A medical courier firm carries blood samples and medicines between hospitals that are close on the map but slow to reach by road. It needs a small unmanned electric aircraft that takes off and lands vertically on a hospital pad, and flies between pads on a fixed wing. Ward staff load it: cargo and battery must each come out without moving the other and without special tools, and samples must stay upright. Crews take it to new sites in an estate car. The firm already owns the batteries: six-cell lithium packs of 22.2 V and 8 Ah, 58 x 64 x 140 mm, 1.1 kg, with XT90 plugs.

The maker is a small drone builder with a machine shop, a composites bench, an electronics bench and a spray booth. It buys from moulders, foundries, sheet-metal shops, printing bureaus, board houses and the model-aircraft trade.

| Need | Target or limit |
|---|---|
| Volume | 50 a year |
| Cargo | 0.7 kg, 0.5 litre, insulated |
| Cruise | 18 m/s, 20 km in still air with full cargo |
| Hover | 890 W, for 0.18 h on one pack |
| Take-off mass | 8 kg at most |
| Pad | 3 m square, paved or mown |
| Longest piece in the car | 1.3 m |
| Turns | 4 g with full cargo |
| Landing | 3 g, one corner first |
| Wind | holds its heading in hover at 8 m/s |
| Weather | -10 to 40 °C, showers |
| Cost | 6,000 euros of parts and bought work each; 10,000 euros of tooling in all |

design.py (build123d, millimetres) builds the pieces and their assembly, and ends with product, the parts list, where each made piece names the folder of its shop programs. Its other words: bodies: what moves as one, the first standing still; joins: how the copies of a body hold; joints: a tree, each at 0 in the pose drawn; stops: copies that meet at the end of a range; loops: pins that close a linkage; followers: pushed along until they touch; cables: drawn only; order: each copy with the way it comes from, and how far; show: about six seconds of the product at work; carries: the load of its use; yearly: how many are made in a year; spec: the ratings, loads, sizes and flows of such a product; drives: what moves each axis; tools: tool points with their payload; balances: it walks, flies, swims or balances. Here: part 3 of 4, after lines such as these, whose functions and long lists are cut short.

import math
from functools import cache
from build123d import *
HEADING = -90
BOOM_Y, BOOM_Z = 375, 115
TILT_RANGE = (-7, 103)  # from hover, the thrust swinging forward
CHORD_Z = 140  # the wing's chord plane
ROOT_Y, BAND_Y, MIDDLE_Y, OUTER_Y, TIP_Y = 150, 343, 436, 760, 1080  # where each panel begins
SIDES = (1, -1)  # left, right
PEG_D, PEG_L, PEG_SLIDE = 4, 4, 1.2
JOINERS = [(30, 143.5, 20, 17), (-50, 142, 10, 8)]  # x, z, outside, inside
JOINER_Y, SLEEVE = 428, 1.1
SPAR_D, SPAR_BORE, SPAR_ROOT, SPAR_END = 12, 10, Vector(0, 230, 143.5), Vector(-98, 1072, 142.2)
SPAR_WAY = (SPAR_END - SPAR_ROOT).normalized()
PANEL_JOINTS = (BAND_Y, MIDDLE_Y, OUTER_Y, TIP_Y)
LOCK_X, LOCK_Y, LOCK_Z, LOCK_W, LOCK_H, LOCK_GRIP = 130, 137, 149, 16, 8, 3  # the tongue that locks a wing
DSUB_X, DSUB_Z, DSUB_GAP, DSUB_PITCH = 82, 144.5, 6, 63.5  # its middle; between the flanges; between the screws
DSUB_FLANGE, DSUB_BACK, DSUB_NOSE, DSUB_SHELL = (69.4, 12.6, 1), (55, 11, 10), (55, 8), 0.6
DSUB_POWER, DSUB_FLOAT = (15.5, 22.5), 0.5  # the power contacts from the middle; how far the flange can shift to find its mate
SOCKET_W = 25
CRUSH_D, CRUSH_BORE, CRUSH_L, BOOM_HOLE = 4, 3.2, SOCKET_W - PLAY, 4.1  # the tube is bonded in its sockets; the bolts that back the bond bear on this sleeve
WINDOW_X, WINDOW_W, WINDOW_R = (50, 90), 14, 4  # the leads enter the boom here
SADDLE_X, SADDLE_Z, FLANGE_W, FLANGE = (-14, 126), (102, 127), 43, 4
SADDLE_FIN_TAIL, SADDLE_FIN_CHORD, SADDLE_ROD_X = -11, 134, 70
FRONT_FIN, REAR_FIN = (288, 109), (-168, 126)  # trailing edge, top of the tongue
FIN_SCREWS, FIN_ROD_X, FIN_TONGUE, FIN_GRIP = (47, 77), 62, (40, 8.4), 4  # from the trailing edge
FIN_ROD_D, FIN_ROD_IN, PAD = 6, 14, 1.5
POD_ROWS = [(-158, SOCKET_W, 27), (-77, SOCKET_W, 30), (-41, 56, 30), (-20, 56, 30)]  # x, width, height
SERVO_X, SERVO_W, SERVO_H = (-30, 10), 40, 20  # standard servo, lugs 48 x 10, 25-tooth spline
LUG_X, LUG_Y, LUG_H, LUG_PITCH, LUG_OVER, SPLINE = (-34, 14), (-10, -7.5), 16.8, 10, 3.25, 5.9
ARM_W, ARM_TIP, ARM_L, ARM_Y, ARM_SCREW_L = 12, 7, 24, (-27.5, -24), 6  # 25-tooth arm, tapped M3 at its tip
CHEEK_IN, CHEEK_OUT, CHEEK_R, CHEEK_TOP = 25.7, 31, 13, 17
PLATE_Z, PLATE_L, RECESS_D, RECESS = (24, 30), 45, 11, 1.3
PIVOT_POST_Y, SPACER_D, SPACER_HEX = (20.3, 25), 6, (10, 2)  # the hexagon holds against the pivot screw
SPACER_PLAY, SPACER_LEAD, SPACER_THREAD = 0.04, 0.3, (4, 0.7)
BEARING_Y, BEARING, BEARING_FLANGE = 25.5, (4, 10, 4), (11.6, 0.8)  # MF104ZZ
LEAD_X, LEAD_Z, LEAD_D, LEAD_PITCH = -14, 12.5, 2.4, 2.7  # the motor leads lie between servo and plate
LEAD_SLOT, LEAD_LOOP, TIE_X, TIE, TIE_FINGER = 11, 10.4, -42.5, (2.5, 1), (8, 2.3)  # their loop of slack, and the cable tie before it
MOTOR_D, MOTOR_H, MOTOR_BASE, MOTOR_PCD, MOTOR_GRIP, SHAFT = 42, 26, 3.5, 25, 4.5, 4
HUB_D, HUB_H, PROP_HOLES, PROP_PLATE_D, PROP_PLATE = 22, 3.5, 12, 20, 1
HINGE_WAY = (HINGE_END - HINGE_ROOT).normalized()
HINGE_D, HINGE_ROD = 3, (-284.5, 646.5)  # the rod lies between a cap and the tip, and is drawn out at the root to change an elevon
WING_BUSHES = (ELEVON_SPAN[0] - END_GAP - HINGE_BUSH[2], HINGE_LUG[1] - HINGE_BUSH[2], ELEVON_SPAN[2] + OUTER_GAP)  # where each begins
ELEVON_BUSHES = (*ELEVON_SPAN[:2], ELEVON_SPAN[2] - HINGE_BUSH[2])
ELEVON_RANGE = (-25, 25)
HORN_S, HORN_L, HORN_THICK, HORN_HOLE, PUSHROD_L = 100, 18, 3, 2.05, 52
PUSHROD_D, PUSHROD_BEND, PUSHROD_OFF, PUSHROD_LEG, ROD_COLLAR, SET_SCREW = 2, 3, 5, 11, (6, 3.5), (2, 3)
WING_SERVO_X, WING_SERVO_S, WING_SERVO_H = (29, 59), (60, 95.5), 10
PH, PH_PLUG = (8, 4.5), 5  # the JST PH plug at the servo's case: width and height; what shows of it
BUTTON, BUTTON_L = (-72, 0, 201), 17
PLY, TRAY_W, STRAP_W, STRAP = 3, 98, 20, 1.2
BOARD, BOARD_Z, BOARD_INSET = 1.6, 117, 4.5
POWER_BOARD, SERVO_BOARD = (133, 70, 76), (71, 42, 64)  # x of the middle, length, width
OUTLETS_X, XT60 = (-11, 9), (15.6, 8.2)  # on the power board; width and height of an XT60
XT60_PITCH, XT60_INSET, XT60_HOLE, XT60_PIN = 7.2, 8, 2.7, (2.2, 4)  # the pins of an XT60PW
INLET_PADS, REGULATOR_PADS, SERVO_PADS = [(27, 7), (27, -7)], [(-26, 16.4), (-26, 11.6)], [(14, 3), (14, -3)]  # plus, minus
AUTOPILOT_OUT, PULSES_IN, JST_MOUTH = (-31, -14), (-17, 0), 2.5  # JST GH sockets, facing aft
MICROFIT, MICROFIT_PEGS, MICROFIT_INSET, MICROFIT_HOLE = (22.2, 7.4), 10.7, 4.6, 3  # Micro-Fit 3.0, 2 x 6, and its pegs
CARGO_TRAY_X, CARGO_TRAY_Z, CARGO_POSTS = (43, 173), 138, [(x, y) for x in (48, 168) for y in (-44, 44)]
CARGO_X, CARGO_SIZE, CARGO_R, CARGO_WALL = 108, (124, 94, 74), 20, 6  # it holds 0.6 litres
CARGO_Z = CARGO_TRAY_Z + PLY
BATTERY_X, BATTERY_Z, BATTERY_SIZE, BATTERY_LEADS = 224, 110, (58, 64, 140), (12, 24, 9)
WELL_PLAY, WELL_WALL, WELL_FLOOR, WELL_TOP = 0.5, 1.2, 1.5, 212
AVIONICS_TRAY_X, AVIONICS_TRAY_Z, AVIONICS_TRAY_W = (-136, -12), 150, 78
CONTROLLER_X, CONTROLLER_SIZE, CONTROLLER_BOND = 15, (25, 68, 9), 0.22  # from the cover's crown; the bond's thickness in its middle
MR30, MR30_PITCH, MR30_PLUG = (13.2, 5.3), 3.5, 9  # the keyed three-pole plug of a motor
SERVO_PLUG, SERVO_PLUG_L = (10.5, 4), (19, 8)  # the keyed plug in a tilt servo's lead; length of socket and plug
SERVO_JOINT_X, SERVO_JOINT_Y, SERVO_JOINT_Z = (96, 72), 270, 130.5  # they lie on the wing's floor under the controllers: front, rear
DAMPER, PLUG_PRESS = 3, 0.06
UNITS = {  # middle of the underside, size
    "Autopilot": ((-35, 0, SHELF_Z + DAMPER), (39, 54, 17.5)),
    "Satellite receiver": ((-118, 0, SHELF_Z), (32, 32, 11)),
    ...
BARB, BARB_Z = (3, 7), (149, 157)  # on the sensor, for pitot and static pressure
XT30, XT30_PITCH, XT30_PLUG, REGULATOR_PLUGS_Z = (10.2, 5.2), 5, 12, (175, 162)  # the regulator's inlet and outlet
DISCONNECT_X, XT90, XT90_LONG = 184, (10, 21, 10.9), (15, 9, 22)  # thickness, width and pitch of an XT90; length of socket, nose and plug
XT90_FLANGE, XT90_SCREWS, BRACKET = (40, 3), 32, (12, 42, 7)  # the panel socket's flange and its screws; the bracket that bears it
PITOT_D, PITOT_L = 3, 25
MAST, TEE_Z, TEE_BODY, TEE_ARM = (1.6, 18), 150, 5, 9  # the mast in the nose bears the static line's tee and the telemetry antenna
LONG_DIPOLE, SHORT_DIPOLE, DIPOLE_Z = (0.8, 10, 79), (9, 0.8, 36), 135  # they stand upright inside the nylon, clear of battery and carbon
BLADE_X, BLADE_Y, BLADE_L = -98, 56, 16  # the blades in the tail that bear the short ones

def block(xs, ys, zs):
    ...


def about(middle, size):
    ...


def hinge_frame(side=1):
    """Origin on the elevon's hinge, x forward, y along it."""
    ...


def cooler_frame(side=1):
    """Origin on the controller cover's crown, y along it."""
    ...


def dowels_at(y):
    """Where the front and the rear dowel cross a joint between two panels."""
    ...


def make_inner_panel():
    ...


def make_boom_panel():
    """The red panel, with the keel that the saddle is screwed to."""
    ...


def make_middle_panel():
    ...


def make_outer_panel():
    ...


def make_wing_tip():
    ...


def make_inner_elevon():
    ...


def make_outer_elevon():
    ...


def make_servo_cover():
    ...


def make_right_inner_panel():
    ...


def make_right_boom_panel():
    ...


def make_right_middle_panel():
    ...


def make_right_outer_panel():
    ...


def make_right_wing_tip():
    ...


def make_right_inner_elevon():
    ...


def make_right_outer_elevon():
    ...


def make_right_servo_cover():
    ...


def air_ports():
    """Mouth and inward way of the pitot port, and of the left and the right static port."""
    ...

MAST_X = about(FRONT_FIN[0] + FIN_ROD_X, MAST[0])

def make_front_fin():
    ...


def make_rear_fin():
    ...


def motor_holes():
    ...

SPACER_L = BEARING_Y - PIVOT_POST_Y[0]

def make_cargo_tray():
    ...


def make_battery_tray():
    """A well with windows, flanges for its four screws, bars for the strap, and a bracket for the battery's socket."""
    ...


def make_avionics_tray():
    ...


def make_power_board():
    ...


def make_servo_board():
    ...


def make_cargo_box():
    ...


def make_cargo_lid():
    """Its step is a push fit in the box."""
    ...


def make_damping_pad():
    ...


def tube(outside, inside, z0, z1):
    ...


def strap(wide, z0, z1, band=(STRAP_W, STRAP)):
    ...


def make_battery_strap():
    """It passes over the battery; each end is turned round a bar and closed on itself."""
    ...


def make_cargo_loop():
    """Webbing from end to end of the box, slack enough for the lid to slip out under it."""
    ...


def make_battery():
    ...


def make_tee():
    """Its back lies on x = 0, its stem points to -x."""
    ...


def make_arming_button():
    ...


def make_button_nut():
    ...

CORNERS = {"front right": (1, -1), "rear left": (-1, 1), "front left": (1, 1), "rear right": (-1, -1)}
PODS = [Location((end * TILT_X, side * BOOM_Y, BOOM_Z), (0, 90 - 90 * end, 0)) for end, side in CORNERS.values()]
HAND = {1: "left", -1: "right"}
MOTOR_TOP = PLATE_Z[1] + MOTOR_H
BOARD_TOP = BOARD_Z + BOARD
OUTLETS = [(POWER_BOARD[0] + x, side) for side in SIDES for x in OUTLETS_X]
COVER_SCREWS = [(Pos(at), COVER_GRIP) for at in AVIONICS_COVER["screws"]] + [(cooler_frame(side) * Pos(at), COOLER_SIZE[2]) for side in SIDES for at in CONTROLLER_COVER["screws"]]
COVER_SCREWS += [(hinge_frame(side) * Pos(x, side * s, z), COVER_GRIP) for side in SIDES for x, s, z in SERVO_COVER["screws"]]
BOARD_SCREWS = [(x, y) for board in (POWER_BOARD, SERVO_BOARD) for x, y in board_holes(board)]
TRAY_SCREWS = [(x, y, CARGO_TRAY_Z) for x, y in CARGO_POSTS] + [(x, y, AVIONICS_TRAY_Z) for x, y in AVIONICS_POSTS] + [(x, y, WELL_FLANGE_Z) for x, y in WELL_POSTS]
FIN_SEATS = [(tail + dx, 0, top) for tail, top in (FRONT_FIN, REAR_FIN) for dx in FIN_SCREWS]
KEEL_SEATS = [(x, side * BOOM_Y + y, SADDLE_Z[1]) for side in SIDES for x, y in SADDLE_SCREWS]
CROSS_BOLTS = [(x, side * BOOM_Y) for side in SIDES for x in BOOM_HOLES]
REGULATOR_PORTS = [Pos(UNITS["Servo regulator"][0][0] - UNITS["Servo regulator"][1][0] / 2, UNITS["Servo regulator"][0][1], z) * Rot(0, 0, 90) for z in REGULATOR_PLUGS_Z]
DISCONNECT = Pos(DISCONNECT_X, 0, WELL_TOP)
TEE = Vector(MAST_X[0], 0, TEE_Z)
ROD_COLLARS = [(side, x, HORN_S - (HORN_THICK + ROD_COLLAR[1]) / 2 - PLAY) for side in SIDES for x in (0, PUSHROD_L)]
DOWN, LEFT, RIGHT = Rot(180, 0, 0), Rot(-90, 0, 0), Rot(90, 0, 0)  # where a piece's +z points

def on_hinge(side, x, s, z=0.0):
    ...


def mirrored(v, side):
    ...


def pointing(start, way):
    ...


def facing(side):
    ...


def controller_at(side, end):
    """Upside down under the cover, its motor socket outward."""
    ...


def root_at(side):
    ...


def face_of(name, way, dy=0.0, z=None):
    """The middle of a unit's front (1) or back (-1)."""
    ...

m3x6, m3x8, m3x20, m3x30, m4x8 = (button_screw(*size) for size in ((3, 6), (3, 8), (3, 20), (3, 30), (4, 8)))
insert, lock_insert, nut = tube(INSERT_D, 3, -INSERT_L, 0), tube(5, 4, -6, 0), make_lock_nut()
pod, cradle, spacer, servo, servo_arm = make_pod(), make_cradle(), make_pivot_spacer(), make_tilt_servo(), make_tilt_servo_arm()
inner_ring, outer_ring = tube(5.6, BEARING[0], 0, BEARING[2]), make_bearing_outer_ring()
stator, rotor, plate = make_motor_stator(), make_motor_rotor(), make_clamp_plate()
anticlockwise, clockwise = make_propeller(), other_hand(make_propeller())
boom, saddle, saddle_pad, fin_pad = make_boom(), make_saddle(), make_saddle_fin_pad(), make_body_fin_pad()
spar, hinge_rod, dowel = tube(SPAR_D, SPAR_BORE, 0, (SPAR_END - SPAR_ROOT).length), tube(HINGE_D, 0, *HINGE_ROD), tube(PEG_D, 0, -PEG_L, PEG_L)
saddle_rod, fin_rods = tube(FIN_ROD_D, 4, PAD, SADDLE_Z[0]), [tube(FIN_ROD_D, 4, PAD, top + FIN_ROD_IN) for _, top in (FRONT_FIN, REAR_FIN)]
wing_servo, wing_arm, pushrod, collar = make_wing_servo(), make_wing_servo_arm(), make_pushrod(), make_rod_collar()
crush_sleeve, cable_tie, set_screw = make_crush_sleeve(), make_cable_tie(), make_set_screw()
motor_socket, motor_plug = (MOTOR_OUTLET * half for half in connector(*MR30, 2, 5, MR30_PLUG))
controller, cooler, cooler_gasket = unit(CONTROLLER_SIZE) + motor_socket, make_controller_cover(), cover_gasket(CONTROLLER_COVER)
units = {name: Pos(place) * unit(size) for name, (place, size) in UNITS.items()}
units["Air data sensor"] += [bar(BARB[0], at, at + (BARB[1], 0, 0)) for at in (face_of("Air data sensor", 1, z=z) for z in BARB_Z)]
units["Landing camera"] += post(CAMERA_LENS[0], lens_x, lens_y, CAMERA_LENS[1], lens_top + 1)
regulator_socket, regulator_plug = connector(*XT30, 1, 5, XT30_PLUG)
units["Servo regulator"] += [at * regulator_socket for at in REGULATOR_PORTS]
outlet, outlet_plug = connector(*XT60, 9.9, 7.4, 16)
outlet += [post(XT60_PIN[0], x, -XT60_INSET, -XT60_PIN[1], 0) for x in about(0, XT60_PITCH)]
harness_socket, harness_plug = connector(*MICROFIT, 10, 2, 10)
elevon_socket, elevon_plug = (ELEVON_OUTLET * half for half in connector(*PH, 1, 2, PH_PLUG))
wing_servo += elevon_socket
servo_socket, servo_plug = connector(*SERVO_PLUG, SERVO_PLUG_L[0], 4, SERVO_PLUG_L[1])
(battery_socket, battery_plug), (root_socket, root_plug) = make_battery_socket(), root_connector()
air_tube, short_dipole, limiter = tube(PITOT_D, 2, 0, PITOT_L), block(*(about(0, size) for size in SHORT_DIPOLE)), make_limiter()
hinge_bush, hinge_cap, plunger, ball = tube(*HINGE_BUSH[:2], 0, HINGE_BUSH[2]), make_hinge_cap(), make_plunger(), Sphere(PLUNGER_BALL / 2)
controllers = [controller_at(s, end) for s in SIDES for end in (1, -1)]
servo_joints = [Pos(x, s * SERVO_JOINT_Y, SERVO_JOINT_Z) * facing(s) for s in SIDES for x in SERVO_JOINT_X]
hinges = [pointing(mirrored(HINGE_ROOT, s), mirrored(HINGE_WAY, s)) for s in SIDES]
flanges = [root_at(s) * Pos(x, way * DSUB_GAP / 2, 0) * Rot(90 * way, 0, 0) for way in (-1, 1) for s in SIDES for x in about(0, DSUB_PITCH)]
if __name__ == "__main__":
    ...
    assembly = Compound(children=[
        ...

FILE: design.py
        pointing(*air_ports()[0]) * air_tube,  # Pitot tube-1
        *[pointing(*port) * air_tube for port in air_ports()[1:]],  # Static tube
        Pos(TEE) * make_tee(),  # Static tee-1
        Pos(MAST_X[1] + LONG_DIPOLE[0] / 2, 0, DIPOLE_Z + LONG_DIPOLE[2] / 2) * block(*(about(0, size) for size in LONG_DIPOLE)),  # Telemetry antenna-1
        *[Pos(BLADE_X, s * (BLADE_Y - SHORT_DIPOLE[1] / 2), DIPOLE_Z + SHORT_DIPOLE[2] / 2) * short_dipole for s in SIDES],  # Tail antenna
        make_front_fin(),  # Front fin-1
        make_rear_fin(),  # Rear fin-1
        Pos(FRONT_FIN[0] + FIN_ROD_X, 0, 0) * fin_rods[0],  # Front fin rod-1
        Pos(REAR_FIN[0] + FIN_ROD_X, 0, 0) * fin_rods[1],  # Rear fin rod-1
        *[Pos(tail, 0, 0) * fin_pad for tail, _ in (FRONT_FIN, REAR_FIN)],  # Body fin pad
        *[Pos(at) * DOWN * insert for at in FIN_SEATS],  # Fin insert
        *[Pos(x, y, z - FIN_GRIP) * DOWN * m3x8 for x, y, z in FIN_SEATS],  # Fin screw, thread lock
        Pos(JOINERS[0][0], 0, JOINERS[0][1]) * LEFT * tube(*JOINERS[0][2:], -JOINER_Y, JOINER_Y),  # Main joiner-1
        Pos(JOINERS[1][0], 0, JOINERS[1][1]) * LEFT * tube(*JOINERS[1][2:], -JOINER_Y, JOINER_Y),  # Rear joiner-1
        make_inner_panel(),  # Left inner wing panel-1
        make_boom_panel(),  # Left boom wing panel-1
        make_middle_panel(),  # Left middle wing panel-1
        make_outer_panel(),  # Left outer wing panel-1
        make_wing_tip(),  # Left wing tip-1
        hinge_frame() * make_inner_elevon(),  # Left inner elevon-1
        hinge_frame() * make_outer_elevon(),  # Left outer elevon-1
        make_servo_cover(),  # Left servo cover-1
        make_right_inner_panel(),  # Right inner wing panel-1
        make_right_boom_panel(),  # Right boom wing panel-1
        make_right_middle_panel(),  # Right middle wing panel-1
        make_right_outer_panel(),  # Right outer wing panel-1
        make_right_wing_tip(),  # Right wing tip-1
        hinge_frame(-1) * make_right_inner_elevon(),  # Right inner elevon-1
        hinge_frame(-1) * make_right_outer_elevon(),  # Right outer elevon-1
        make_right_servo_cover(),  # Right servo cover-1
        *[cooler_frame(s) * cooler for s in SIDES],  # Controller cover
        *[cooler_frame(s) * cooler_gasket for s in SIDES],  # Controller gasket
        *[pointing(mirrored(SPAR_ROOT, s), mirrored(SPAR_WAY, s)) * spar for s in SIDES],  # Wing spar
        *[pointing(mirrored(at, s), mirrored(SPAR_WAY, s)) * dowel for s in SIDES for y in PANEL_JOINTS for at in dowels_at(y)],  # Wing dowel
        *[at * hinge_rod for at in hinges],  # Hinge rod
        *[at * hinge_cap for at in hinges],  # Hinge cap
        *[at * Pos(0, 0, s) * hinge_bush for at in hinges for s in (*WING_BUSHES, *ELEVON_BUSHES)],  # Hinge bush
        *[root_at(s) * root_socket for s in SIDES],  # Root socket
        *[root_at(s) * root_plug for s in SIDES],  # Root plug
        *[at * Pos(0, 0, -DSUB_FLANGE[2]) * insert for at in flanges],  # Root insert
        *[at * m3x6 for at in flanges],  # Root screw, nylon patch
        *[Pos(LOCK_X, s * LOCK_Y, LOCK_Z) * lock_insert for s in SIDES],  # Lock insert
        *[Pos(LOCK_X, s * LOCK_Y, LOCK_Z + LOCK_GRIP) * m4x8 for s in SIDES],  # Wing lock screw, nylon patch
        *[on_hinge(s, PUSHROD_L, WING_SERVO_S[1]) * Rot(90 - 90 * s, 0, 0) * wing_servo for s in SIDES],  # Elevon servo
        *[on_hinge(s, PUSHROD_L, WING_SERVO_S[1]) * Rot(90 - 90 * s, 0, 0) * elevon_plug for s in SIDES],  # Elevon plug
        *[on_hinge(s, PUSHROD_L, WING_SERVO_S[1]) * facing(s) * wing_arm for s in SIDES],  # Elevon servo arm
        *[on_hinge(s, 0, HORN_S + PUSHROD_OFF, HORN_L) * Rot(90 - 90 * s, 0, 0) * pushrod for s in SIDES],  # Pushrod
        *[on_hinge(*at, HORN_L) * collar for at in ROD_COLLARS],  # Pushrod collar
        *[on_hinge(*at, HORN_L + PUSHROD_D / 2 + SET_SCREW[1]) * set_screw for at in ROD_COLLARS],  # Collar screw, thread lock
        *[at * controller for at in controllers],  # Motor controller
        *[at * motor_plug for at in controllers],  # Motor plug
        *[at * servo_socket for at in servo_joints],  # Tilt servo socket
        *[at * servo_plug for at in servo_joints],  # Tilt servo plug
        *[at * insert for at, _ in COVER_SCREWS],  # Cover insert
        *[at * Pos(0, 0, grip) * m3x6 for at, grip in COVER_SCREWS],  # Cover screw, nylon patch
        *[Pos(0, s * BOOM_Y, BOOM_Z) * boom for s in SIDES],  # Boom
        *[Pos(0, s * BOOM_Y, 0) * saddle for s in SIDES],  # Saddle
        *[Pos(SADDLE_ROD_X, s * BOOM_Y, 0) * saddle_rod for s in SIDES],  # Saddle fin rod
        *[Pos(SADDLE_FIN_TAIL, s * BOOM_Y, 0) * saddle_pad for s in SIDES],  # Saddle fin pad
        *[Pos(at) * DOWN * insert for at in KEEL_SEATS],  # Keel insert
        *[Pos(x, y, z - FLANGE) * DOWN * m3x8 for x, y, z in KEEL_SEATS],  # Saddle screw, thread lock
        *[Pos(x, y - CRUSH_L / 2, BOOM_Z) * LEFT * crush_sleeve for x, y in CROSS_BOLTS],  # Crush sleeve
        *[Pos(x, y - SOCKET_W / 2, BOOM_Z) * RIGHT * m3x30 for x, y in CROSS_BOLTS],  # Cross bolt
        *[Pos(x, y + SOCKET_W / 2, BOOM_Z) * LEFT * nut for x, y in CROSS_BOLTS],  # Lock nut
        *[at * pod for at in PODS],  # Pod
        *[at * Pos(0, PIVOT_POST_Y[0], 0) * LEFT * spacer for at in PODS],  # Pivot spacer
        *[at * Pos(LUG_X[0], -POD_ROWS[-1][1] / 2, z) * RIGHT * insert for at in PODS for z in about(0, LUG_PITCH)],  # Pod insert
        *[at * Pos(TIE_X, 0, 0) * cable_tie for at in PODS],  # Cable tie
        *[at * servo for at in PODS],  # Tilt servo
        *[at * servo_arm for at in PODS],  # Tilt servo arm
        *[at * Pos(LUG_X[0], LUG_Y[1], z) * LEFT * m3x20 for at in PODS for z in about(0, LUG_PITCH)],  # Servo screw, nylon patch
        *[at * cradle for at in PODS],  # Cradle
        *[at * Pos(0, RECESS - CHEEK_OUT, 0) * RIGHT * m3x8 for at in PODS],  # Arm screw, thread lock
        *[at * Pos(0, ARM_Y[1] - ARM_SCREW_L, ARM_L) * RIGHT * m3x6 for at in PODS],  # Arm tip screw, thread lock
        *[at * Pos(0, BEARING_Y, 0) * LEFT * inner_ring for at in PODS],  # Pivot bearing inner ring
        *[at * Pos(0, BEARING_Y, 0) * LEFT * outer_ring for at in PODS],  # Pivot bearing outer ring
        *[at * Pos(0, BEARING_Y + BEARING[2], 0) * LEFT * m4x8 for at in PODS],  # Pivot screw, thread lock
        *[at * Pos(0, 0, PLATE_Z[1]) * stator for at in PODS],  # Motor stator
        *[at * Pos(0, 0, PLATE_Z[1]) * rotor for at in PODS],  # Motor rotor
        *[at * Pos(x, y, PLATE_Z[1] - MOTOR_GRIP) * limiter for at in PODS for x, y in motor_holes()],  # Compression limiter
        *[at * Pos(x, y, PLATE_Z[1] - MOTOR_GRIP) * DOWN * m3x8 for at in PODS for x, y in motor_holes()],  # Motor screw, thread lock
        # The rear propellers sit upright on their inverted motors; two of each hand, so that all lift and their torques cancel
        *[Pos((at * Pos(0, 0, MOTOR_TOP + HUB_H / 2)).position) * anticlockwise for at in PODS[:2]],  # Propeller CCW
        *[Pos((at * Pos(0, 0, MOTOR_TOP + HUB_H / 2)).position) * clockwise for at in PODS[2:]],  # Propeller CW
        *[at * Pos(0, 0, MOTOR_TOP + HUB_H) * plate for at in PODS],  # Clamp plate
        *[at * Pos(x, 0, MOTOR_TOP + HUB_H + PROP_PLATE) * m3x8 for at in PODS for x in about(0, PROP_HOLES)],  # Clamp screw, thread lock
        *[Pos(x, y, BOARD_Z) * insert for x, y in BOARD_SCREWS],  # Board insert
        Pos(POWER_BOARD[0], 0, BOARD_Z) * make_power_board(),  # Power board-1
        Pos(SERVO_BOARD[0], 0, BOARD_Z) * make_servo_board(),  # Servo board-1
        *[Pos(x, y, BOARD_TOP) * m3x6 for x, y in BOARD_SCREWS],  # Board screw, nylon patch
        *[Pos(x, s * POWER_BOARD[2] / 2, BOARD_TOP) * facing(s) * outlet for x, s in OUTLETS],  # Controller socket
        *[Pos(x, s * POWER_BOARD[2] / 2, BOARD_TOP) * facing(s) * outlet_plug for x, s in OUTLETS],  # Controller plug
        *[Pos(SERVO_BOARD[0], s * SERVO_BOARD[2] / 2, BOARD_TOP) * facing(s) * harness_socket for s in SIDES],  # Harness socket
        *[Pos(SERVO_BOARD[0], s * SERVO_BOARD[2] / 2, BOARD_TOP) * facing(s) * harness_plug for s in SIDES],  # Harness plug
        *[Pos(at) * insert for at in TRAY_SCREWS],  # Tray insert
        Pos(0, 0, CARGO_TRAY_Z) * make_cargo_tray(),  # Cargo tray-1
        Pos(0, 0, AVIONICS_TRAY_Z) * make_avionics_tray(),  # Avionics tray-1
        make_battery_tray(),  # Battery tray-1
        *[Pos(x, y, z + PLY) * m3x8 for x, y, z in TRAY_SCREWS],  # Tray screw, nylon patch
        Pos(UNITS["Autopilot"][0]) * Pos(0, 0, -DAMPER) * make_damping_pad(),  # Damping pad-1
        units["Autopilot"],  # Autopilot-1
        units["Satellite receiver"],  # Satellite receiver-1
        units["Control receiver"],  # Control receiver-1
        units["Identification beacon"],  # Identification beacon-1
        units["Servo regulator"],  # Servo regulator-1
        REGULATOR_PORTS[0] * regulator_plug,  # Regulator inlet plug-1
        REGULATOR_PORTS[1] * regulator_plug,  # Regulator outlet plug-1
        units["Telemetry radio"],  # Telemetry radio-1
        units["Air data sensor"],  # Air data sensor-1
        units["Landing camera"],  # Landing camera-1
        Pos(BUTTON) * make_arming_button(),  # Arming button-1
        Pos(BUTTON) * Pos(0, 0, -2) * make_button_nut(),  # Button nut-1
        *[DISCONNECT * Pos(0, y, 0) * insert for y in about(0, XT90_SCREWS)],  # Socket insert
        DISCONNECT * battery_socket,  # Battery socket-1
        *[DISCONNECT * Pos(0, y, XT90_FLANGE[1]) * m3x8 for y in about(0, XT90_SCREWS)],  # Socket screw, nylon patch
        DISCONNECT * battery_plug,  # Battery plug-1
        Pos(BATTERY_X, 0, BATTERY_Z) * make_battery(),  # Battery-1
        Pos(BATTERY_X, 0, 0) * make_battery_strap(),  # Battery strap-1
        Pos(CARGO_X, 0, CARGO_Z) * make_cargo_box(),  # Cargo box-1
        Pos(CARGO_X, 0, CARGO_Z + CARGO_SIZE[2]) * make_cargo_lid(),  # Cargo lid-1
        Pos(CARGO_X, 0, 0) * make_cargo_loop(),  # Cargo loop-1
        Pos(CARGO_X, 0, 0) * strap(CARGO_SIZE[1], CARGO_TRAY_Z, CARGO_Z + CARGO_SIZE[2] + CARGO_WALL),  # Cargo strap-1
    ])
    assembly.locate(Rot(0, 0, HEADING))


# ================================================================ wiring
def lead(d, colour, corners, radius=None):
    """A cable on the frame, straight between its corners and bent round each."""
    radius, corners = radius or 3.2 * d, [Vector(c) for c in corners]
    ways = [(b - a).normalized() for a, b in zip(corners, corners[1:])]
    through = [(corners[0], ways[0])]
    for corner, before, after in zip(corners[1:], ways, ways[1:]):
        back = radius * math.tan(math.radians(before.get_angle(after)) / 2)
        through += [(corner - before * back, before), (corner + after * back, after)]
    through.append((corners[-1], ways[-1]))
    through = [step for step, following in zip(through, through[1:]) if (following[0] - step[0]).length > 1] + through[-1:]
    return {"d": d, "finish": f"{colour} rubber", "through": [["frame", world(p), world(w, 3)] for p, w in through]}


def servo_lead(corners, spread=(0.8, 0.8, 0.8)):
    """Return, 6 V and pulse, side by side, 22 AWG."""
    return [lead(1.3, colour, [Vector(c) + Vector(spread) * n for c in corners], 5) for n, colour in enumerate(("brown", "red", "orange"), -1)]


def hose(corners):
    return {**lead(4, "white", corners), "finish": "clear"}


def world(vector, digits=2):
    """From the aircraft's axes to those of the floor."""
    return [round(v, digits) + 0.0 for v in Vector(vector).rotate(Axis.Z, HEADING)]


def in_pod(k, *point):
    return (PODS[k] * Pos(*point)).position

def slack_loop(k, dy):
    """Three quarters of a turn over the servo and up through the cradle: it pays out the 40 that the tilt takes."""
    (name, (end, _)), r, x = list(CORNERS.items())[k], LEAD_LOOP - dy, LEAD_X + LEAD_LOOP
    turn = [["frame", world(in_pod(k, x + r * sin, LEAD_LOOP - r * cos, LEAD_Z + 0.8 * n)), world((end * cos, sin, 0))] for n, (sin, cos) in enumerate(((0, 1), (1, 0), (0, -1), (-1, 0)))]
    return turn + [[f"{name} cradle", world(in_pod(k, LEAD_X + dy, 0, z)), [0, 0, end]] for z in PLATE_Z]


def from_root(side, way, dx, run=12, dz=0.0):
    """The start of a lead behind the root's plug (way 1) or socket (-1)."""
    back = DSUB_GAP / 2 + DSUB_FLANGE[2] + DSUB_BACK[2]
    return [(DSUB_X + dx, side * (ROOT_Y + way * y), DSUB_Z + dz) for y in (back, back + run)]


def corner_leads(k):
    """Supply and signal to one motor controller, its three phases to the motor, and the tilt servo's lead, which is plugged under the controller.
    The supply sags and the phases lie in a fold, so that the cover can be tipped up to reach the plugs."""
    end, side = list(CORNERS.values())[k]
    on_controller = lambda dx, y, down=0.0: (controller_at(side, end) * Pos(-side * dx, y, CONTROLLER_SIZE[2] / 2 + down)).position
    inboard, outboard = about(0, CONTROLLER_SIZE[1])
    to_controller = lambda dx: [on_controller(dx - 3, inboard - 34, 19), on_controller(dx, inboard - 4), on_controller(dx, inboard)]
    outlet, plug_y, plug_z = POWER_BOARD[0] + OUTLETS_X[end > 0], side * (POWER_BOARD[2] / 2 + 16), BOARD_TOP + XT60[1] / 2
    lane, drop, z = BOOM_Z - 5.5, sum(WINDOW_X) / 2 + 9 * end, CHORD_Z + 0.5
    leads = []
    for colour, way in (("red", -side), ("black", side)):
        pin, contact = outlet + way * XT60_PITCH / 2, end * DSUB_POWER[way * end > 0]
        leads.append(lead(3.2, colour, [(pin, plug_y, plug_z), (pin, side * 64, plug_z), *from_root(side, -1, contact, 18)[::-1]]))
        leads.append(lead(3.2, colour, [*from_root(side, 1, contact), *to_controller(4 * way)]))
    leads.append(lead(1.6, "white", [*from_root(side, 1, 9 * end), *to_controller(0)]))
    for n in (-1, 0, 1):
        dy = n * LEAD_PITCH
        y, fall = side * BOOM_Y + dy, drop + side * dy
        pole, turn, plug = MR30_PITCH * n * side, 2 * 3.2 * LEAD_D + 0.4, outboard + MR30_PLUG
        fold = [(pole, plug), (pole, plug + turn / 2), (pole, plug + turn / 2, turn), (pole, 12, turn), (pole - end * turn, 12, turn + 1), (pole - end * turn, 30, turn + 1)]
        in_wing = [*(on_controller(*at) for at in fold), (fall, side * (BAND_Y - 6), z + 1), (fall, y, z + 1), (fall, y, lane)]
        phase = lead(LEAD_D, "black", [*in_wing, in_pod(k, -78, dy, -5.5 * end), in_pod(k, -66, dy, -5.5 * end), in_pod(k, -52, dy, LEAD_Z), in_pod(k, TIE_X, dy, LEAD_Z)])
        leads.append({**phase, "through": phase["through"] + slack_loop(k, dy)})
    x, y, low, fall = SERVO_JOINT_X[end < 0], side * BOOM_Y + 5.6, SERVO_JOINT_Z + SERVO_PLUG[1] / 2, drop - 6 * end
    leads += servo_lead([*from_root(side, 1, 4 * end), (x, side * 200, z - 3), (x, side * 236, z - 3), *((x, side * (SERVO_JOINT_Y - SERVO_PLUG_L[0] - out), low) for out in (3, 0))])
    in_wing = [*((x, side * (SERVO_JOINT_Y + SERVO_PLUG_L[1] + out), low) for out in (0, 20)), (fall, side * (BAND_Y - 6), z + 5), (fall, y, z + 5), (fall, y, lane)]
    return leads + servo_lead([*in_wing, in_pod(k, -72, 5.6, -5.5 * end), in_pod(k, -44, 14, 0), in_pod(k, SERVO_X[0], 14, 0)])


def side_leads(side):
    """The twelve cores from the servo board to one root socket, and the elevon's lead, which is threaded from the servo's pocket before its contacts snap into the root plug."""
    x, y, z = SERVO_BOARD[0], SERVO_BOARD[2] / 2 + 10, BOARD_TOP + MICROFIT[1] / 2
    bundle = lead(5, "grey", [(x, side * y, z), (x, side * (y + 12), z), *from_root(side, -1, 0, 44)[::-1]])
    corners = [(48, 187, 130.4), (14, 187, 132.2), (-34, 216, 142), (-34, BAND_Y, 142), (-37.2, MIDDLE_Y - 12, 142), (-37.2, MIDDLE_Y + 12, 142)]
    to_plug = [on_hinge(side, PUSHROD_L, WING_SERVO_S[0] - PH_PLUG - ds).position for ds in (14, 0)]
    return [bundle, *servo_lead([*from_root(side, 1, 0, 8, -2), *(mirrored(Vector(c), side) for c in corners), *to_plug], (1.3, 1.3 * side, 0))]


def body_leads():
    top, (back, _, plug) = BATTERY_Z + BATTERY_SIZE[2] + BATTERY_LEADS[2] / 2, XT90_LONG
    leads, flange = [], WELL_TOP + XT90_FLANGE[1]
    for colour, y, (px, py) in zip(("red", "black"), about(0, -XT90[2]), INLET_PADS):
        leads.append(lead(5, colour, [(BATTERY_X + STRAP_W / 2 + 4, y, top), (DISCONNECT_X, y, top), (DISCONNECT_X, y, flange + plug)]))
        pad = Vector(POWER_BOARD[0] + px, py, BOARD_TOP)
        leads.append(lead(5, colour, [pad, pad + (0, 0, 12.4), (DISCONNECT_X, y, pad.Z + 19), (DISCONNECT_X, y, flange - back)]))
    for colour, (px, py), (sx, sy), dy in zip(("red", "black"), REGULATOR_PADS, SERVO_PADS, about(0, -XT30_PITCH)):
        inlet, outlet = ((at * Pos(dy, XT30_PLUG, XT30[1] / 2)).position for at in REGULATOR_PORTS)
        start, end = Vector(POWER_BOARD[0] + px, py, BOARD_TOP), Vector(SERVO_BOARD[0] + sx, sy, BOARD_TOP)
        leads.append(lead(2, colour, [start, start + (0, 0, 16), (156, 24 + dy, 134.6), (175.5, inlet.Y - 3, 134.6), inlet - (10.5, 0, 0), inlet]))
        leads.append(lead(2.4, colour, [outlet, outlet - (7.8, 0, 0), (178.2, outlet.Y, 131), (160, 22 + dy, 131), (end.X + 16, sy, 131.5), end + (0, 0, 13), end]))
    # These pass under the main joiner and rise in front of the avionics tray.
    # Each, like the receivers' leads and the controllers' white ones, is a bundle of two to twelve cores, with JST GH plugs at the units
    sources = [(1.6, Vector(POWER_BOARD[0] + AUTOPILOT_OUT[0] - JST_MOUTH, AUTOPILOT_OUT[1], BOARD_TOP + 2), [(94, -14, BOARD_TOP + 2), (84, -14, 134), (54, -14, 134), (42, -14, 124)], -14),
               (1.4, Vector(SERVO_BOARD[0] + PULSES_IN[0] - JST_MOUTH, 0, BOARD_TOP + 2), [(42, 0, BOARD_TOP + 2)], 0),
               (1.6, face_of("Telemetry radio", -1), [(180, -39, 182), (180, -39, 129), (164, -33, 129), (150, -21, 129), (46, -21, 129), (40, -21, 124)], -21),
               (1.6, face_of("Air data sensor", -1), [(184, -39, 153), (184, -36, 131), (140, -7, 131), (54, -7, 131), (42, -7, 124)], -7)]
    for d, start, corners, dy in sources:
        end = face_of("Autopilot", 1, dy)
        leads.append(lead(d, "grey", [start, *corners, (2, dy, 124), (2, dy, end.Z), end]))
    for name, dy, z in (("Satellite receiver", 0, 161), ("Control receiver", -23, 156.5), ("Identification beacon", 23, 157)):
        start, end = face_of(name, 1, dy - UNITS[name][0][1], z), face_of("Autopilot", -1, dy, 161)
        leads.append(lead(1.6, "grey", [start, end]))
    start, end = face_of("Landing camera", 1), face_of("Autopilot", 1, UNITS["Landing camera"][0][1])
    leads.append(lead(1.6, "grey", [start, (5, start.Y, start.Z), (5, end.Y, end.Z), end]))
    for dx in (-2, 2):  # a loop lets the cover be lifted and laid aside
        start, end = Vector(BUTTON) + (dx, 0, -BUTTON_L), face_of("Autopilot", -1, -14, 168 + dx)
        leads.append(lead(1.2, "grey", [start, *((x, y, end.Z) for x, y in ((start.X, 0), (start.X, 26), (-96, 26), (-96, end.Y))), end]))
    (pitot, total), *statics = ((at + way * PITOT_L, way) for at, way in air_ports())
    to_barb = lambda z: [face_of("Air data sensor", 1, z=z) + (out, 0, 0) for out in (50, BARB[1])]
    tee = TEE - (TEE_BODY / 2, 0, 0)
    leads += [hose([pitot, pitot + total * 30, *to_barb(BARB_Z[0])]), hose([tee - (TEE_ARM, 0, 0), tee - (TEE_ARM + 12, 0, 0), *to_barb(BARB_Z[1])])]
    leads += [hose([end, end + way * 10, tee + (0, s * 30, 0), tee + (0, s * TEE_ARM, 0)]) for s, (end, way) in zip(SIDES, statics)]
    # Coaxial leads with U.FL plugs
    feed, radio = Vector(MAST_X[1] + LONG_DIPOLE[0], -LONG_DIPOLE[1] / 2, DIPOLE_Z + LONG_DIPOLE[2] / 2), face_of("Telemetry radio", 1)
    leads.append(lead(1.4, "black", [feed, feed - (0, 16, 0), radio + (50, 0, 0), radio]))
    for s, name in zip(SIDES, ("Identification beacon", "Control receiver")):
        end = face_of(name, -1)
        leads.append(lead(1.1, "black", [(BLADE_X, s * (BLADE_Y - SHORT_DIPOLE[1]), end.Z), (BLADE_X - 1, end.Y, end.Z), end]))
    return leads


# ================================================================ product
def copies(name, first, last=None):
    return [f"{name}-{n}" for n in range(first, (last or first) + 1)]


def share(name, k, each=1):
    """The copies of a piece that belong to the k-th pod or side."""
    return copies(name, k * each + 1, (k + 1) * each)


def put(names, way=None, travel=20, path=(), **more):
    step = {"put": [names] if isinstance(names, str) else names, **more}
    step |= {"from": world(way, 5), "travel": travel} if way else {}
    return step | ({"path": [world(move) for move in path]} if path else {})


def made(folder, material, finish):
    return {"folder": folder, "material": material, "finish": finish}


def bought(what, grams, finish, material="ABS", **more):
    return {"bought": what, "grams": grams, "finish": finish, "material": material, **more}


def tapped(d, pitch, start, end):
    return {"male": False, "d": d, "pitch": pitch, "from": list(start), "to": list(end)}


def carbon(what, outside, inside, long):
    return bought(f"carbon {what} {outside}{f' x {inside}' * bool(inside)}, {long:.0f} long", round(1.55e-3 * math.pi / 4 * (outside**2 - inside**2) * long, 1), "black plastic", "carbon fibre")


WHITE, RED, ALUMINIUM = "#f2f3f5 paint", "#7d1418 paint", "aluminium 6061-T6"
TILT_SERVO = "tilt servo 40 x 20 x 40, 6 V, 2.45 N m, steel gears, potentiometer, splash-proof, with 25T aluminium arm, M3 at 24"
WING_SERVO = "wing servo 30 x 10 x 35.5, 6 V, 0.75 N m, metal gears, potentiometer, splash-proof, with JST PH socket and arm"
MOTOR = "brushless outrunner motor 3515, 300 rpm/V, 0.15 ohm, 22.2 V, 0.56 N m lasting, 22 A peak"
SPRING_PLUNGER = "spring plunger GN 614, 4 x 5, stainless, 2.5 to 6 N"
PIVOT_BEARING = "flanged ball bearing MF104ZZ 4 x 10 x 4, stainless"
WING_PIECES = {"inner wing panel": "inner_panel", "boom wing panel": "boom_panel", "middle wing panel": "middle_panel", "outer wing panel": "outer_panel", "wing tip": "wing_tip",
               "inner elevon": "inner_elevon", "outer elevon": "outer_elevon", "servo cover": "servo_cover"}

pieces = {
    **{name: made(name.lower().replace(" ", "_"), "PA12", WHITE) for name in ("Centre shell", "Nose shell", "Tail shell", "Hatch", "Avionics cover", "Pod", "Cradle")},
    "Battery tray": made("battery_tray", "PA12", "white plastic"),
    "Controller cover": made("controller_cover", "aluminium 5052-H32", WHITE),
    **{name: made(name.lower().replace(" ", "_"), "PA12", RED) for name in ("Front fin", "Rear fin", "Saddle")},
    **{f"{hand.title()} {name}": made(f"{hand}_{folder}", "PA12", RED if folder == "boom_panel" else WHITE) for hand in HAND.values() for name, folder in WING_PIECES.items()},
    "Boom": made("boom", "aluminium 6063-T6", WHITE),
    "Latch": made("latch", ALUMINIUM, "aluminium"),
    "Latch bush": made("latch_bush", "stainless steel 303", "stainless steel"),
    "Crush sleeve": made("crush_sleeve", "stainless steel 304", "stainless steel"),
    "Pivot spacer": {**made("pivot_spacer", "stainless steel 303", "stainless steel"), "threads": [tapped(*SPACER_THREAD, (0, 0, 0), (0, 0, SPACER_L))]},
    "Clamp plate": made("clamp_plate", "aluminium 5052-H32", "aluminium"),
    "Pushrod": made("pushrod", "stainless spring steel 301", "stainless steel"),
    "Body fin pad": made("body_fin_pad", "rubber EPDM", "#7d1418 rubber"),
    "Saddle fin pad": made("saddle_fin_pad", "rubber EPDM", "#7d1418 rubber"),
    **{name: made(name.lower().replace(" ", "_"), "plywood", "plywood") for name in ("Cargo tray", "Avionics tray")},
    **{name: made(name.lower().replace(" ", "_"), "foam", "dark grey plastic") for name in ("Cargo box", "Cargo lid", "Damping pad")},
    **{name: made(name.lower().replace(" ", "_"), "FR4", "green plastic") for name in ("Power board", "Servo board")},
    "Main joiner": carbon("tube", *JOINERS[0][2:], 2 * JOINER_Y),
    "Rear joiner": carbon("tube", *JOINERS[1][2:], 2 * JOINER_Y),
    "Wing spar": carbon("tube", SPAR_D, SPAR_BORE, (SPAR_END - SPAR_ROOT).length),
    "Wing dowel": carbon("rod", PEG_D, 0, 2 * PEG_L),
    "Hinge rod": carbon("rod", HINGE_D, 0, HINGE_ROD[1] - HINGE_ROD[0]),
    "Saddle fin rod": carbon("tube", FIN_ROD_D, 4, SADDLE_Z[0] - PAD),
    "Front fin rod": carbon("tube", FIN_ROD_D, 4, FRONT_FIN[1] + FIN_ROD_IN - PAD),
    "Rear fin rod": carbon("tube", FIN_ROD_D, 4, REAR_FIN[1] + FIN_ROD_IN - PAD),
    "Tilt servo": bought(TILT_SERVO, 60, "#161c28 plastic"),
    "Tilt servo arm": bought(TILT_SERVO, 6, "aluminium", ALUMINIUM, threads=[tapped(3, 0.5, (0, ARM_Y[0], z), (0, end, z)) for z, end in ((0, ARM_Y[0] + 8), (ARM_L, ARM_Y[1]))]),
    "Elevon servo": bought(WING_SERVO, 24, "black plastic"),
    "Elevon servo arm": bought(WING_SERVO, 1, "white plastic", "PA6-GF30"),
    "Motor stator": bought(MOTOR, 85, "black paint", ALUMINIUM, threads=[tapped(3, 0.5, (x, y, 0), (x, y, MOTOR_BASE)) for x, y in motor_holes()]),
    "Motor rotor": bought(MOTOR, 55, "black paint", ALUMINIUM, threads=[tapped(3, 0.5, (x, 0, MOTOR_H), (x, 0, 22)) for x in about(0, PROP_HOLES)]),
    "Propeller CCW": bought("propeller 17 x 8, anticlockwise", 28, "#d9d9dc plastic", "carbon fibre"),
    "Propeller CW": bought("propeller 17 x 8, clockwise", 28, "#d9d9dc plastic", "carbon fibre"),
    "Pivot bearing inner ring": bought(PIVOT_BEARING, 0.4, "steel", "stainless steel 420"),
    "Pivot bearing outer ring": bought(PIVOT_BEARING, 1.1, "steel", "stainless steel 420"),
    "Motor controller": bought("brushless motor controller 40 A, 22.2 V, coated, current limit set to 22 A, with MR30 socket", 26, "black plastic"),
    "Motor plug": bought("MR30 connector plug, 3 poles, 15 A, 30 A peak", 1.2, "yellow plastic", "PA6"),
    "Tilt servo socket": bought("keyed servo connector socket, 3 poles, 3 A", 0.8, "black plastic", "PA6"),
    "Tilt servo plug": bought("keyed servo connector plug, 3 poles, 3 A", 0.4, "black plastic", "PA6"),
    "Battery": bought("lithium polymer battery 6S 22.2 V 8 Ah with protection and thermistor", 1100, "blue plastic"),
    "Autopilot": bought("autopilot 5 V 2.5 W with inertial sensors, 14 outputs", 42, "dark grey plastic"),
    "Satellite receiver": bought("GNSS receiver with compass, 5 V 0.3 W", 16, "black plastic"),
    "Control receiver": bought("radio control receiver 2.4 GHz, 5 V 0.3 W", 3, "black plastic"),
    "Identification beacon": bought("remote ID beacon, 5 V 0.2 W", 4, "black plastic"),
    "Servo regulator": bought("step-down DC-DC converter 22.2 V to 6 V, 15 A, with XT30 sockets", 32, "blue plastic"),
    "Regulator inlet plug": bought("XT30 connector plug, female, 15 A, 30 A peak", 1, "yellow plastic", "PA6"),
    "Regulator outlet plug": bought("XT30 connector plug, male, 15 A, 30 A peak", 1, "yellow plastic", "PA6"),
    "Telemetry radio": bought("telemetry radio 915 MHz, 5 V 0.5 W", 24, "black plastic"),
    "Telemetry antenna": bought("printed dipole antenna 915 MHz, 79 x 10, self-adhesive", 1.5, "black plastic", "FR4"),
    "Tail antenna": bought("printed dipole antenna 2.4 GHz, 36 x 9, self-adhesive", 0.7, "black plastic", "FR4"),
    "Air data sensor": bought("air data sensor, differential and barometric pressure, 5 V 0.05 W", 5, "black plastic"),
    "Landing camera": bought("landing camera with range sensor and its own processor, which finds a printed mark, sealed glass front, 5 V 0.7 W", 12, "black plastic"),
    **{f"{use} tube": bought("stainless capillary tube 3 x 2, 25 long", 0.8, "stainless steel", "stainless steel 304") for use in ("Pitot", "Static")},
    "Static tee": bought("barbed hose tee for 2 mm bore", 0.3, "white plastic", "PA6"),
    "Arming button": bought("sealed push button 7 mm, 5 V", 2, "black plastic", "PA6", threads=[{**tapped(7, 0.75, (0, 0, 0), (0, 0, -8)), "male": True}]),
    "Button nut": bought("panel nut M7 x 0.75", 0.7, "stainless steel", "stainless steel 304", threads=[tapped(7, 0.75, (0, 0, 0), (0, 0, -2))]),
    "Battery socket": bought("XT90E panel connector socket, 45 A, 90 A peak", 9, "yellow plastic", "PA6"),
    "Battery plug": bought("XT90-S anti-spark connector plug, 45 A, 90 A peak", 8, "yellow plastic", "PA6"),
    "Controller socket": bought("XT60PW-F connector socket, 30 A, 60 A peak", 3.5, "yellow plastic", "PA6"),
    "Controller plug": bought("XT60 connector plug, 30 A, 60 A peak", 3.5, "yellow plastic", "PA6"),
    "Harness socket": bought("Micro-Fit 3.0 connector socket 2 x 6, 5 A a pin", 2.5, "black plastic", "PA6"),
    "Harness plug": bought("Micro-Fit 3.0 connector plug 2 x 6, 5 A a pin", 2.5, "black plastic", "PA6"),
    **{f"Root {half}": bought(f"combination D-sub connector {half} 21WA4, sealed, float mount, 4 x 40 A and 17 x 5 A", 18, "steel", "PBT-GF30") for half in ("socket", "plug")},
    "Elevon plug": bought("JST PH connector plug, 3 poles, 2 A", 0.2, "white plastic", "PA6"),
    "Hinge bush": bought("polyamide plain bush 3 x 4.5 x 3", 0.04, "dark grey plastic", "PA6"),
    "Hinge cap": bought("silicone push-in stopper for a 10 mm hole, 5 long", 0.4, "white rubber", "silicone"),
    "Compression limiter": bought("headed compression limiter for M3, knurled, 5 x 4.5", 0.6, "brass", "brass C360"),
    "Latch plunger": bought(SPRING_PLUNGER, 0.3, "stainless steel", "stainless steel 303"),
    "Plunger ball": bought(SPRING_PLUNGER, 0.1, "stainless steel", "stainless steel 420"),
    "Cable tie": bought("cable tie 2.5 x 100", 0.2, "black plastic", "PA6", flexible=True),
    "Battery strap": bought("hook-and-loop strap 20 x 300", 5, "black fabric", "fabric"),
    "Cargo strap": bought("hook-and-loop strap 20 x 400", 7, "black fabric", "fabric"),
    "Cargo loop": bought("polyester webbing 20 x 220", 3, "black fabric", "fabric"),
    **{f"{name} gasket": bought("soft EPDM foam tape 4 x 3, self-adhesive", 1, "dark grey rubber", "foam") for name in ("Hatch", "Avionics", "Controller")},
    "Pushrod collar": bought("shaft collar DIN 705 2 x 6 x 3.5", 0.6, "stainless steel", "stainless steel 304", threads=[tapped(SET_SCREW[0], 0.4, (0, 0, ROD_COLLAR[0] / 2), (0, 0, PUSHROD_D / 2))]),
    "Collar screw, thread lock": {"bought": "ISO4026 M2x3", "material": "stainless steel 304"},
    "Latch wave washer": bought("light wave spring washer 12 x 6.4 x 0.15, free height 1.3, 25 N at 0.6", 0.1, "stainless steel", "stainless spring steel 301"),
    "Lock nut": {"bought": "ISO10511 M3", "material": "stainless steel 304"},
    "Lock insert": {"bought": "INSERT M4x6"},
    **{f"{name} insert": {"bought": "INSERT M3x4"} for name in ("Fin", "Cover", "Keel", "Pod", "Board", "Tray", "Latch", "Root", "Socket")},
    **{name: {"bought": f"ISO7380 {size}", "material": "stainless steel 304"} for size, names in {
        "M3x6": ("Arm tip screw, thread lock", "Cover screw, nylon patch", "Board screw, nylon patch", "Root screw, nylon patch"),
        "M3x8": ("Latch screw, thread lock", "Fin screw, thread lock", "Saddle screw, thread lock", "Arm screw, thread lock", "Motor screw, thread lock", "Clamp screw, thread lock",
                 "Tray screw, nylon patch", "Socket screw, nylon patch"),
        "M3x20": ("Servo screw, nylon patch",),
        "M3x30": ("Cross bolt",),
        "M4x8": ("Pivot screw, thread lock", "Wing lock screw, nylon patch")}.items() for name in names},
}

bodies = {"frame": ["Centre shell-1"], "hatch": ["Hatch-1"]}
joints, drives, loops, followers = [], [], [], []
stops = [{"joint": "hatch", "at": 0, "between": ["Hatch-1", "Hatch gasket-1"]}]
CENTRE_INSERTS = copies("Board insert", 1, 8) + copies("Tray insert", 1, 4) + copies("Tray insert", 9, 12) + copies("Latch insert", 1, 2)
joins = [
    ["Nose shell-1", "Centre shell-1", "glue"], ["Tail shell-1", "Centre shell-1", "glue"], ["Pitot tube-1", "Nose shell-1", "glue"],
    *([piece, "Nose shell-1", "glue"] for piece in (*copies("Static tube", 1, 2), "Static tee-1", "Telemetry antenna-1")), *([antenna, "Tail shell-1", "glue"] for antenna in copies("Tail antenna", 1, 2)),
    ["Cargo loop-1", "Cargo box-1", "glue"], ["Cargo lid-1", "Cargo box-1", "press"], *([plunger, "Centre shell-1", "glue"] for plunger in copies("Latch plunger", 1, 2)),
    # Gaskets, pad and units stick by adhesive tape, and peel off to be changed
    ["Hatch gasket-1", "Centre shell-1", "glue"], ["Avionics gasket-1", "Tail shell-1", "glue"], ["Landing camera-1", "Tail shell-1", "glue"], ["Damping pad-1", "Avionics tray-1", "glue"], ["Autopilot-1", "Damping pad-1", "glue"],
    *([f"{name}-1", "Avionics tray-1", "glue"] for name in ("Satellite receiver", "Control receiver", "Identification beacon")),
    *([f"{name}-1", "Battery tray-1", "glue"] for name in ("Servo regulator", "Telemetry radio", "Air data sensor")),
    ["Battery plug-1", "Battery socket-1", "press"],  # this plug and all the others hold by their sprung contacts or their catch, and come off by hand
    *([f"Regulator {port} plug-1", "Servo regulator-1", "press"] for port in ("inlet", "outlet")), *([f"Root plug-{n}", f"Root socket-{n}", "press"] for n in (1, 2)),
    # The straps close by hook and loop
    *(["Battery strap-1", other, "tie"] for other in ("Battery-1", "Battery tray-1")),
    *(["Cargo strap-1", f"Cargo {other}-1", "tie"] for other in ("tray", "box", "lid")),
    # Here and in wings and pods the knurled inserts are melted in with a hot tip
    *([insert, shell, "press"] for inserts, shell in (
        (copies("Fin insert", 1, 2), "Nose shell-1"),
        (copies("Fin insert", 3, 4) + copies("Cover insert", 1, 2) + copies("Tray insert", 5, 8), "Tail shell-1"),
        (copies("Socket insert", 1, 2), "Battery tray-1"),
        (CENTRE_INSERTS + copies("Root insert", 1, 4), "Centre shell-1")) for insert in inserts),
    *(join for n in range(1, 5) for join in ([f"Controller socket-{n}", "Power board-1", "solder"], [f"Controller plug-{n}", f"Controller socket-{n}", "press"])),
    *(join for n in (1, 2) for join in ([f"Harness socket-{n}", "Servo board-1", "solder"], [f"Harness plug-{n}", f"Harness socket-{n}", "press"])),
]
AFT, FORE, BELOW, ABOVE = (-1, 0, 0), (1, 0, 0), (0, 0, -1), (0, 0, 1)
# The leads have no steps of their own. They are soldered to the boards on the bench, and drawn through booms and pods once the sleeves are in
order = [
    put("Centre shell-1"),
    put(CENTRE_INSERTS, ABOVE, 200), put(["Latch plunger-1", "Plunger ball-1"], ABOVE), put(["Latch plunger-2", "Plunger ball-2"], ABOVE),
    {"group": "tail", "steps": [put("Tail shell-1"), put(copies("Fin insert", 3, 4), BELOW), put(copies("Cover insert", 1, 2) + copies("Tray insert", 5, 8), ABOVE, 100),
                                *(put(f"Tail antenna-{n}", path=[[0, -36 * side, 0], [0, 0, 80]]) for n, side in enumerate(SIDES, 1))]},
    put("@tail", AFT),
    {"group": "nose", "steps": [put("Nose shell-1"), put(copies("Fin insert", 1, 2), BELOW), *(put(tube_, -way, 40) for tube_, (_, way) in zip(("Pitot tube-1", *copies("Static tube", 1, 2)), air_ports())),
                                put("Static tee-1", AFT, 80), put("Telemetry antenna-1", path=[[2, 0, 0], [0, 20, 0], [-80, 0, 0]])]},
    put("@nose", FORE),
]

for k, name in enumerate(("Front", "Rear")):
    fin, rod, pad = f"{name} fin-1", f"{name} fin rod-1", f"Body fin pad-{k + 1}"
    joins += [[rod, fin, "glue"], [pad, fin, "glue"]]
    order += [{"group": fin, "steps": [put(fin), put(rod, BELOW, 150)]}, put(f"@{fin}", BELOW, 40), put(share("Fin screw, thread lock", k, 2), BELOW, 150), put(pad, BELOW)]

order += [
    {"group": "power board", "steps": [put("Power board-1"), put(copies("Controller socket", 1, 4), ABOVE)]},
    {"group": "servo board", "steps": [put("Servo board-1"), put(copies("Harness socket", 1, 2), ABOVE)]},
    put("@power board", ABOVE, 180), put("@servo board", ABOVE, 180), put(copies("Board screw, nylon patch", 1, 8), ABOVE, 180),
    {"group": "battery tray", "steps": [put("Battery tray-1"), put(copies("Socket insert", 1, 2), ABOVE), put("Servo regulator-1", (0, 1, 0)), put(["Telemetry radio-1", "Air data sensor-1"], (0, -1, 0))]},
    put("@battery tray", ABOVE, 180), put(copies("Tray screw, nylon patch", 9, 12), ABOVE, 180),
    put("Battery socket-1", path=[[-14, 0, 0], [0, 0, 100]]), put(copies("Socket screw, nylon patch", 1, 2), ABOVE, 80),
    put("Regulator outlet plug-1", path=[[-7, 0, 0], [0, 0, 130]]), put("Regulator inlet plug-1", path=[[-7, 0, 0], [0, 0, 130]]),
    *(put(names, (0, side, 0), 30) for k, side in enumerate(SIDES) for names in (share("Root insert", k, 2), f"Root socket-{k + 1}", share("Root screw, nylon patch", k, 2))),
    *(put(f"Controller plug-{n + 1}", path=[[0, 9 * side, 0], [0, 0, 24], [0, -30 * side, 0], [0, 0, 150]]) for n, (_, side) in enumerate(OUTLETS)),
    *(put(f"Harness plug-{n + 1}", path=[[0, 4 * side, 0], [0, 0, 170]]) for n, side in enumerate(SIDES)),
    put("Cargo tray-1", ABOVE, 160), put(copies("Tray screw, nylon patch", 1, 4), ABOVE, 160),
    put("Landing camera-1", path=[[0, 0, 6], [-9, 0, 0], [0, 0, 130]]),
    {"group": "avionics", "steps": [put("Avionics tray-1"), put(["Damping pad-1", "Satellite receiver-1", "Control receiver-1", "Identification beacon-1"], ABOVE), put("Autopilot-1", ABOVE)]},
    put("@avionics", ABOVE, 100), put(copies("Tray screw, nylon patch", 5, 8), ABOVE, 100),
    {"group": "avionics cover", "steps": [put("Avionics cover-1"), put("Arming button-1", ABOVE, 30), put("Button nut-1", BELOW, 40)]},
    put("Avionics gasket-1", ABOVE, 70), put("@avionics cover", ABOVE, 70), put(copies("Cover screw, nylon patch", 1, 2), ABOVE, 50),
    put(["Main joiner-1", "Rear joiner-1"], (0, 1, 0), 600),
]

for k, side in enumerate(SIDES):
    hand, n = HAND[side], k + 1
    inner, band, middle, outer, tip, elevon, outer_elevon, servo_cover = (f"{hand.title()} {name}-1" for name in WING_PIECES)
    spar, rod, outward, hinge = f"Wing spar-{n}", f"Hinge rod-{n}", mirrored(SPAR_WAY, side), mirrored(HINGE_WAY, side)
    bay_inserts, servo_inserts = share("Cover insert", 1 + k, 2), share("Cover insert", 3 + k, 2)
    dowels, bushes = [share("Wing dowel", 4 * k + joint, 2) for joint in range(4)], share("Hinge bush", k, 6)
    behind, up = Vector(-HINGE_WAY.Y, side * HINGE_WAY.X, 0), Plane(cooler_frame(side)).z_dir
    bodies[f"{hand} elevon"] = [elevon, outer_elevon, *bushes[3:]]
    bodies[f"{hand} servo arm"] = [f"Elevon servo arm-{n}"]
    bodies[f"{hand} pushrod"] = [f"Pushrod-{n}", *share("Pushrod collar", k, 2), *share("Collar screw, thread lock", k, 2)]
    axis, spot = world(hinge * side, 5), lambda x, z: world(on_hinge(side, x, HORN_S, z).position, 3)
    joints += [
        {"name": f"{hand} elevon servo", "type": "hinge", "on": "frame", "moves": f"{hand} servo arm", "at": spot(PUSHROD_L, 0), "axis": axis, "range": list(ELEVON_RANGE)},
        {"name": f"{hand} pushrod", "type": "hinge", "on": f"{hand} servo arm", "moves": f"{hand} pushrod", "at": spot(PUSHROD_L, HORN_L), "axis": axis},
        {"name": f"{hand} elevon", "type": "hinge", "on": "frame", "moves": f"{hand} elevon", "at": spot(0, 0), "axis": axis},
    ]
    loops.append({"between": [f"{hand} pushrod", f"{hand} elevon"], "at": spot(0, HORN_L), "axis": axis})
    drives.append({"joint": f"{hand} elevon servo", "by": [f"Elevon servo-{n}", f"Elevon servo arm-{n}"], "rated": 0.3, "peak": 0.75, "speed": 400})
    joins += [[a, b, "glue"] for a, b in ((inner, band), (band, middle), (middle, outer), (outer, tip), (elevon, outer_elevon))]
    joins += [[f"Saddle fin {piece}-{n}", f"Saddle-{n}", "glue"] for piece in ("rod", "pad")]
    joins += [[spar, panel, "glue"] for panel in (inner, band, middle, outer)]
    joins += [[insert, panel, "press"] for inserts, panel in (([f"Lock insert-{n}", *bay_inserts, *share("Root insert", 2 + k, 2)], inner), (share("Keel insert", k, 4), band), (servo_inserts, middle)) for insert in inserts]
    joins += [[dowel, panel, "glue"] for pair, panel in zip(dowels, (inner, band, middle, outer)) for dowel in pair]
    joins += [[bush, seat, "glue"] for bush, seat in zip(bushes, (middle, outer, outer, elevon, outer_elevon, outer_elevon))]
    joins += [[f"Hinge cap-{n}", inner, "press"], [f"Controller gasket-{n}", inner, "glue"], [f"Elevon plug-{n}", f"Elevon servo-{n}", "press"], [f"Boom-{n}", f"Saddle-{n}", "glue"]]
    joins += [[f"Elevon servo-{n}", middle, "glue"]]  # it lies in a bed of silicone, which a knife parts
    for controller, motor_plug, socket, plug in zip(*(share(name, k, 2) for name in ("Motor controller", "Motor plug", "Tilt servo socket", "Tilt servo plug"))):
        joins += [[controller, f"Controller cover-{n}", "glue"], [socket, inner, "glue"], [motor_plug, controller, "press"], [plug, socket, "press"]]  # heat-conducting silicone, tape and contacts
    order += [
        {"group": f"{hand} outer elevon", "steps": [put(outer_elevon), put(bushes[4], -hinge), put(bushes[5], hinge)]},
        {"group": f"{hand} elevon", "steps": [put(elevon), put(bushes[3], -hinge), put(f"@{hand} outer elevon", hinge)]},
        {"group": f"{hand} elevon servo", "steps": [put([f"Elevon servo-{n}", f"Elevon servo arm-{n}"]), put(f"Elevon plug-{n}", -hinge)]},
        {"group": f"{hand} wing", "steps": [  # the two joiners lie in their sleeves as a jig while the glue cures
            put(inner), put(f"Lock insert-{n}", ABOVE), put(bay_inserts, up), put(spar, outward, 130), put(dowels[0], outward),
            put(band, outward, 750), put(dowels[1], outward), put(middle, outward, 650), put(dowels[2], outward), put(outer, outward, 330), put(dowels[3], outward), put(tip, outward),
            put(share("Keel insert", k, 4), BELOW), put(servo_inserts, ABOVE), *(put(bush, path=[hinge * 5 * way, behind * 70]) for bush, way in zip(bushes, (1, 1, -1))),
            put(f"@{hand} elevon", behind, 70), put(rod, -hinge, 940), put(f"Hinge cap-{n}", -hinge),
            *(put(names, (0, -side, 0), 30) for names in (share("Root insert", 2 + k, 2), f"Root plug-{n}", share("Root screw, nylon patch", 2 + k, 2))),
            put(share("Tilt servo socket", k, 2), ABOVE, 50), put(f"Controller gasket-{n}", up), put(f"@{hand} elevon servo", ABOVE, 40), put(servo_cover, ABOVE, 40),
            put(share("Cover screw, nylon patch", 3 + k, 2), ABOVE), put(f"Pushrod-{n}", hinge, 12), put(share("Pushrod collar", k, 2), -hinge, 6),
            put(share("Collar screw, thread lock", k, 2), ABOVE)]},
        put(f"@{hand} wing", (0, side, 0), 300), put(f"Wing lock screw, nylon patch-{n}", ABOVE, 40),
    ]

for k, (name, (end, side)) in enumerate(CORNERS.items()):
    one = lambda piece: f"{piece}-{k + 1}"
    propeller, out, top = f"Propeller {('CCW', 'CW')[k // 2]}-{k % 2 + 1}", (end, 0, 0), (0, 0, end)
    bodies[f"{name} cradle"] = [one("Cradle"), one("Tilt servo arm"), one("Arm screw, thread lock"), one("Arm tip screw, thread lock"), one("Pivot bearing outer ring"), one("Motor stator"),
                                *share("Compression limiter", k, 4), *share("Motor screw, thread lock", k, 4)]
    bodies[f"{name} rotor"] = [one("Motor rotor"), propeller, one("Clamp plate"), *share("Clamp screw, thread lock", k, 2)]
    joints += [
        {"name": f"{name} tilt", "type": "hinge", "on": "frame", "moves": f"{name} cradle", "at": world(in_pod(k, 0, 0, 0)), "axis": world((0, 1, 0)), "range": list(TILT_RANGE)},
        {"name": f"{name} rotor", "type": "hinge", "on": f"{name} cradle", "moves": f"{name} rotor", "at": world(in_pod(k, 0, 0, MOTOR_TOP)), "axis": [0, 0, 1]},
    ]
    drives += [
        {"joint": f"{name} tilt", "by": [one("Tilt servo"), one("Tilt servo arm")], "rated": 1.0, "peak": 2.45, "speed": 400},
        {"joint": f"{name} rotor", "by": [one("Motor stator"), one("Motor rotor")], "rated": 0.56, "peak": 0.7, "speed": 34200},
    ]
    joins += [[one("Pivot spacer"), one("Pod"), "glue"], [one("Pivot bearing outer ring"), one("Cradle"), "glue"], [one("Cable tie"), one("Pod"), "tie"]]
    joins += [[insert, one("Pod"), "press"] for insert in share("Pod insert", k, 2)] + [[limiter, one("Cradle"), "press"] for limiter in share("Compression limiter", k, 4)]
    joins += [[one("Tilt servo"), one("Pod"), "glue"], [one("Pod"), f"Boom-{SIDES.index(side) + 1}", "glue"]]  # elastic adhesive fills the play; a wire parts it under the servo
    order += [
        {"group": f"{name} motor", "steps": [put(one("Cradle")), put(share("Compression limiter", k, 4), (0, 0, -end), 50), put([one("Motor stator"), one("Motor rotor")], top),
                                             put(share("Motor screw, thread lock", k, 4), (0, 0, -end), 50)]},
        {"group": f"{name} servo", "steps": [put([one("Tilt servo"), one("Tilt servo arm")])]},
        {"group": f"{name} pod", "steps": [
            put(one("Pod")), put(one("Pivot spacer"), path=[[0, -8, 0], [30 * end, 0, 0]]), put(share("Pod insert", k, 2), (0, -1, 0)), put(f"@{name} servo", out, 60),
            put(share("Servo screw, nylon patch", k, 2), (0, 1, 0), 60), put(f"@{name} motor", top, 45),
            put([one("Pivot bearing inner ring"), one("Pivot bearing outer ring")], (0, 1, 0)), put(one("Pivot screw, thread lock"), (0, 1, 0)), put([one("Arm screw, thread lock"), one("Arm tip screw, thread lock")], (0, -1, 0)),
            put(one("Cable tie"), in_place="tied")]},
    ]
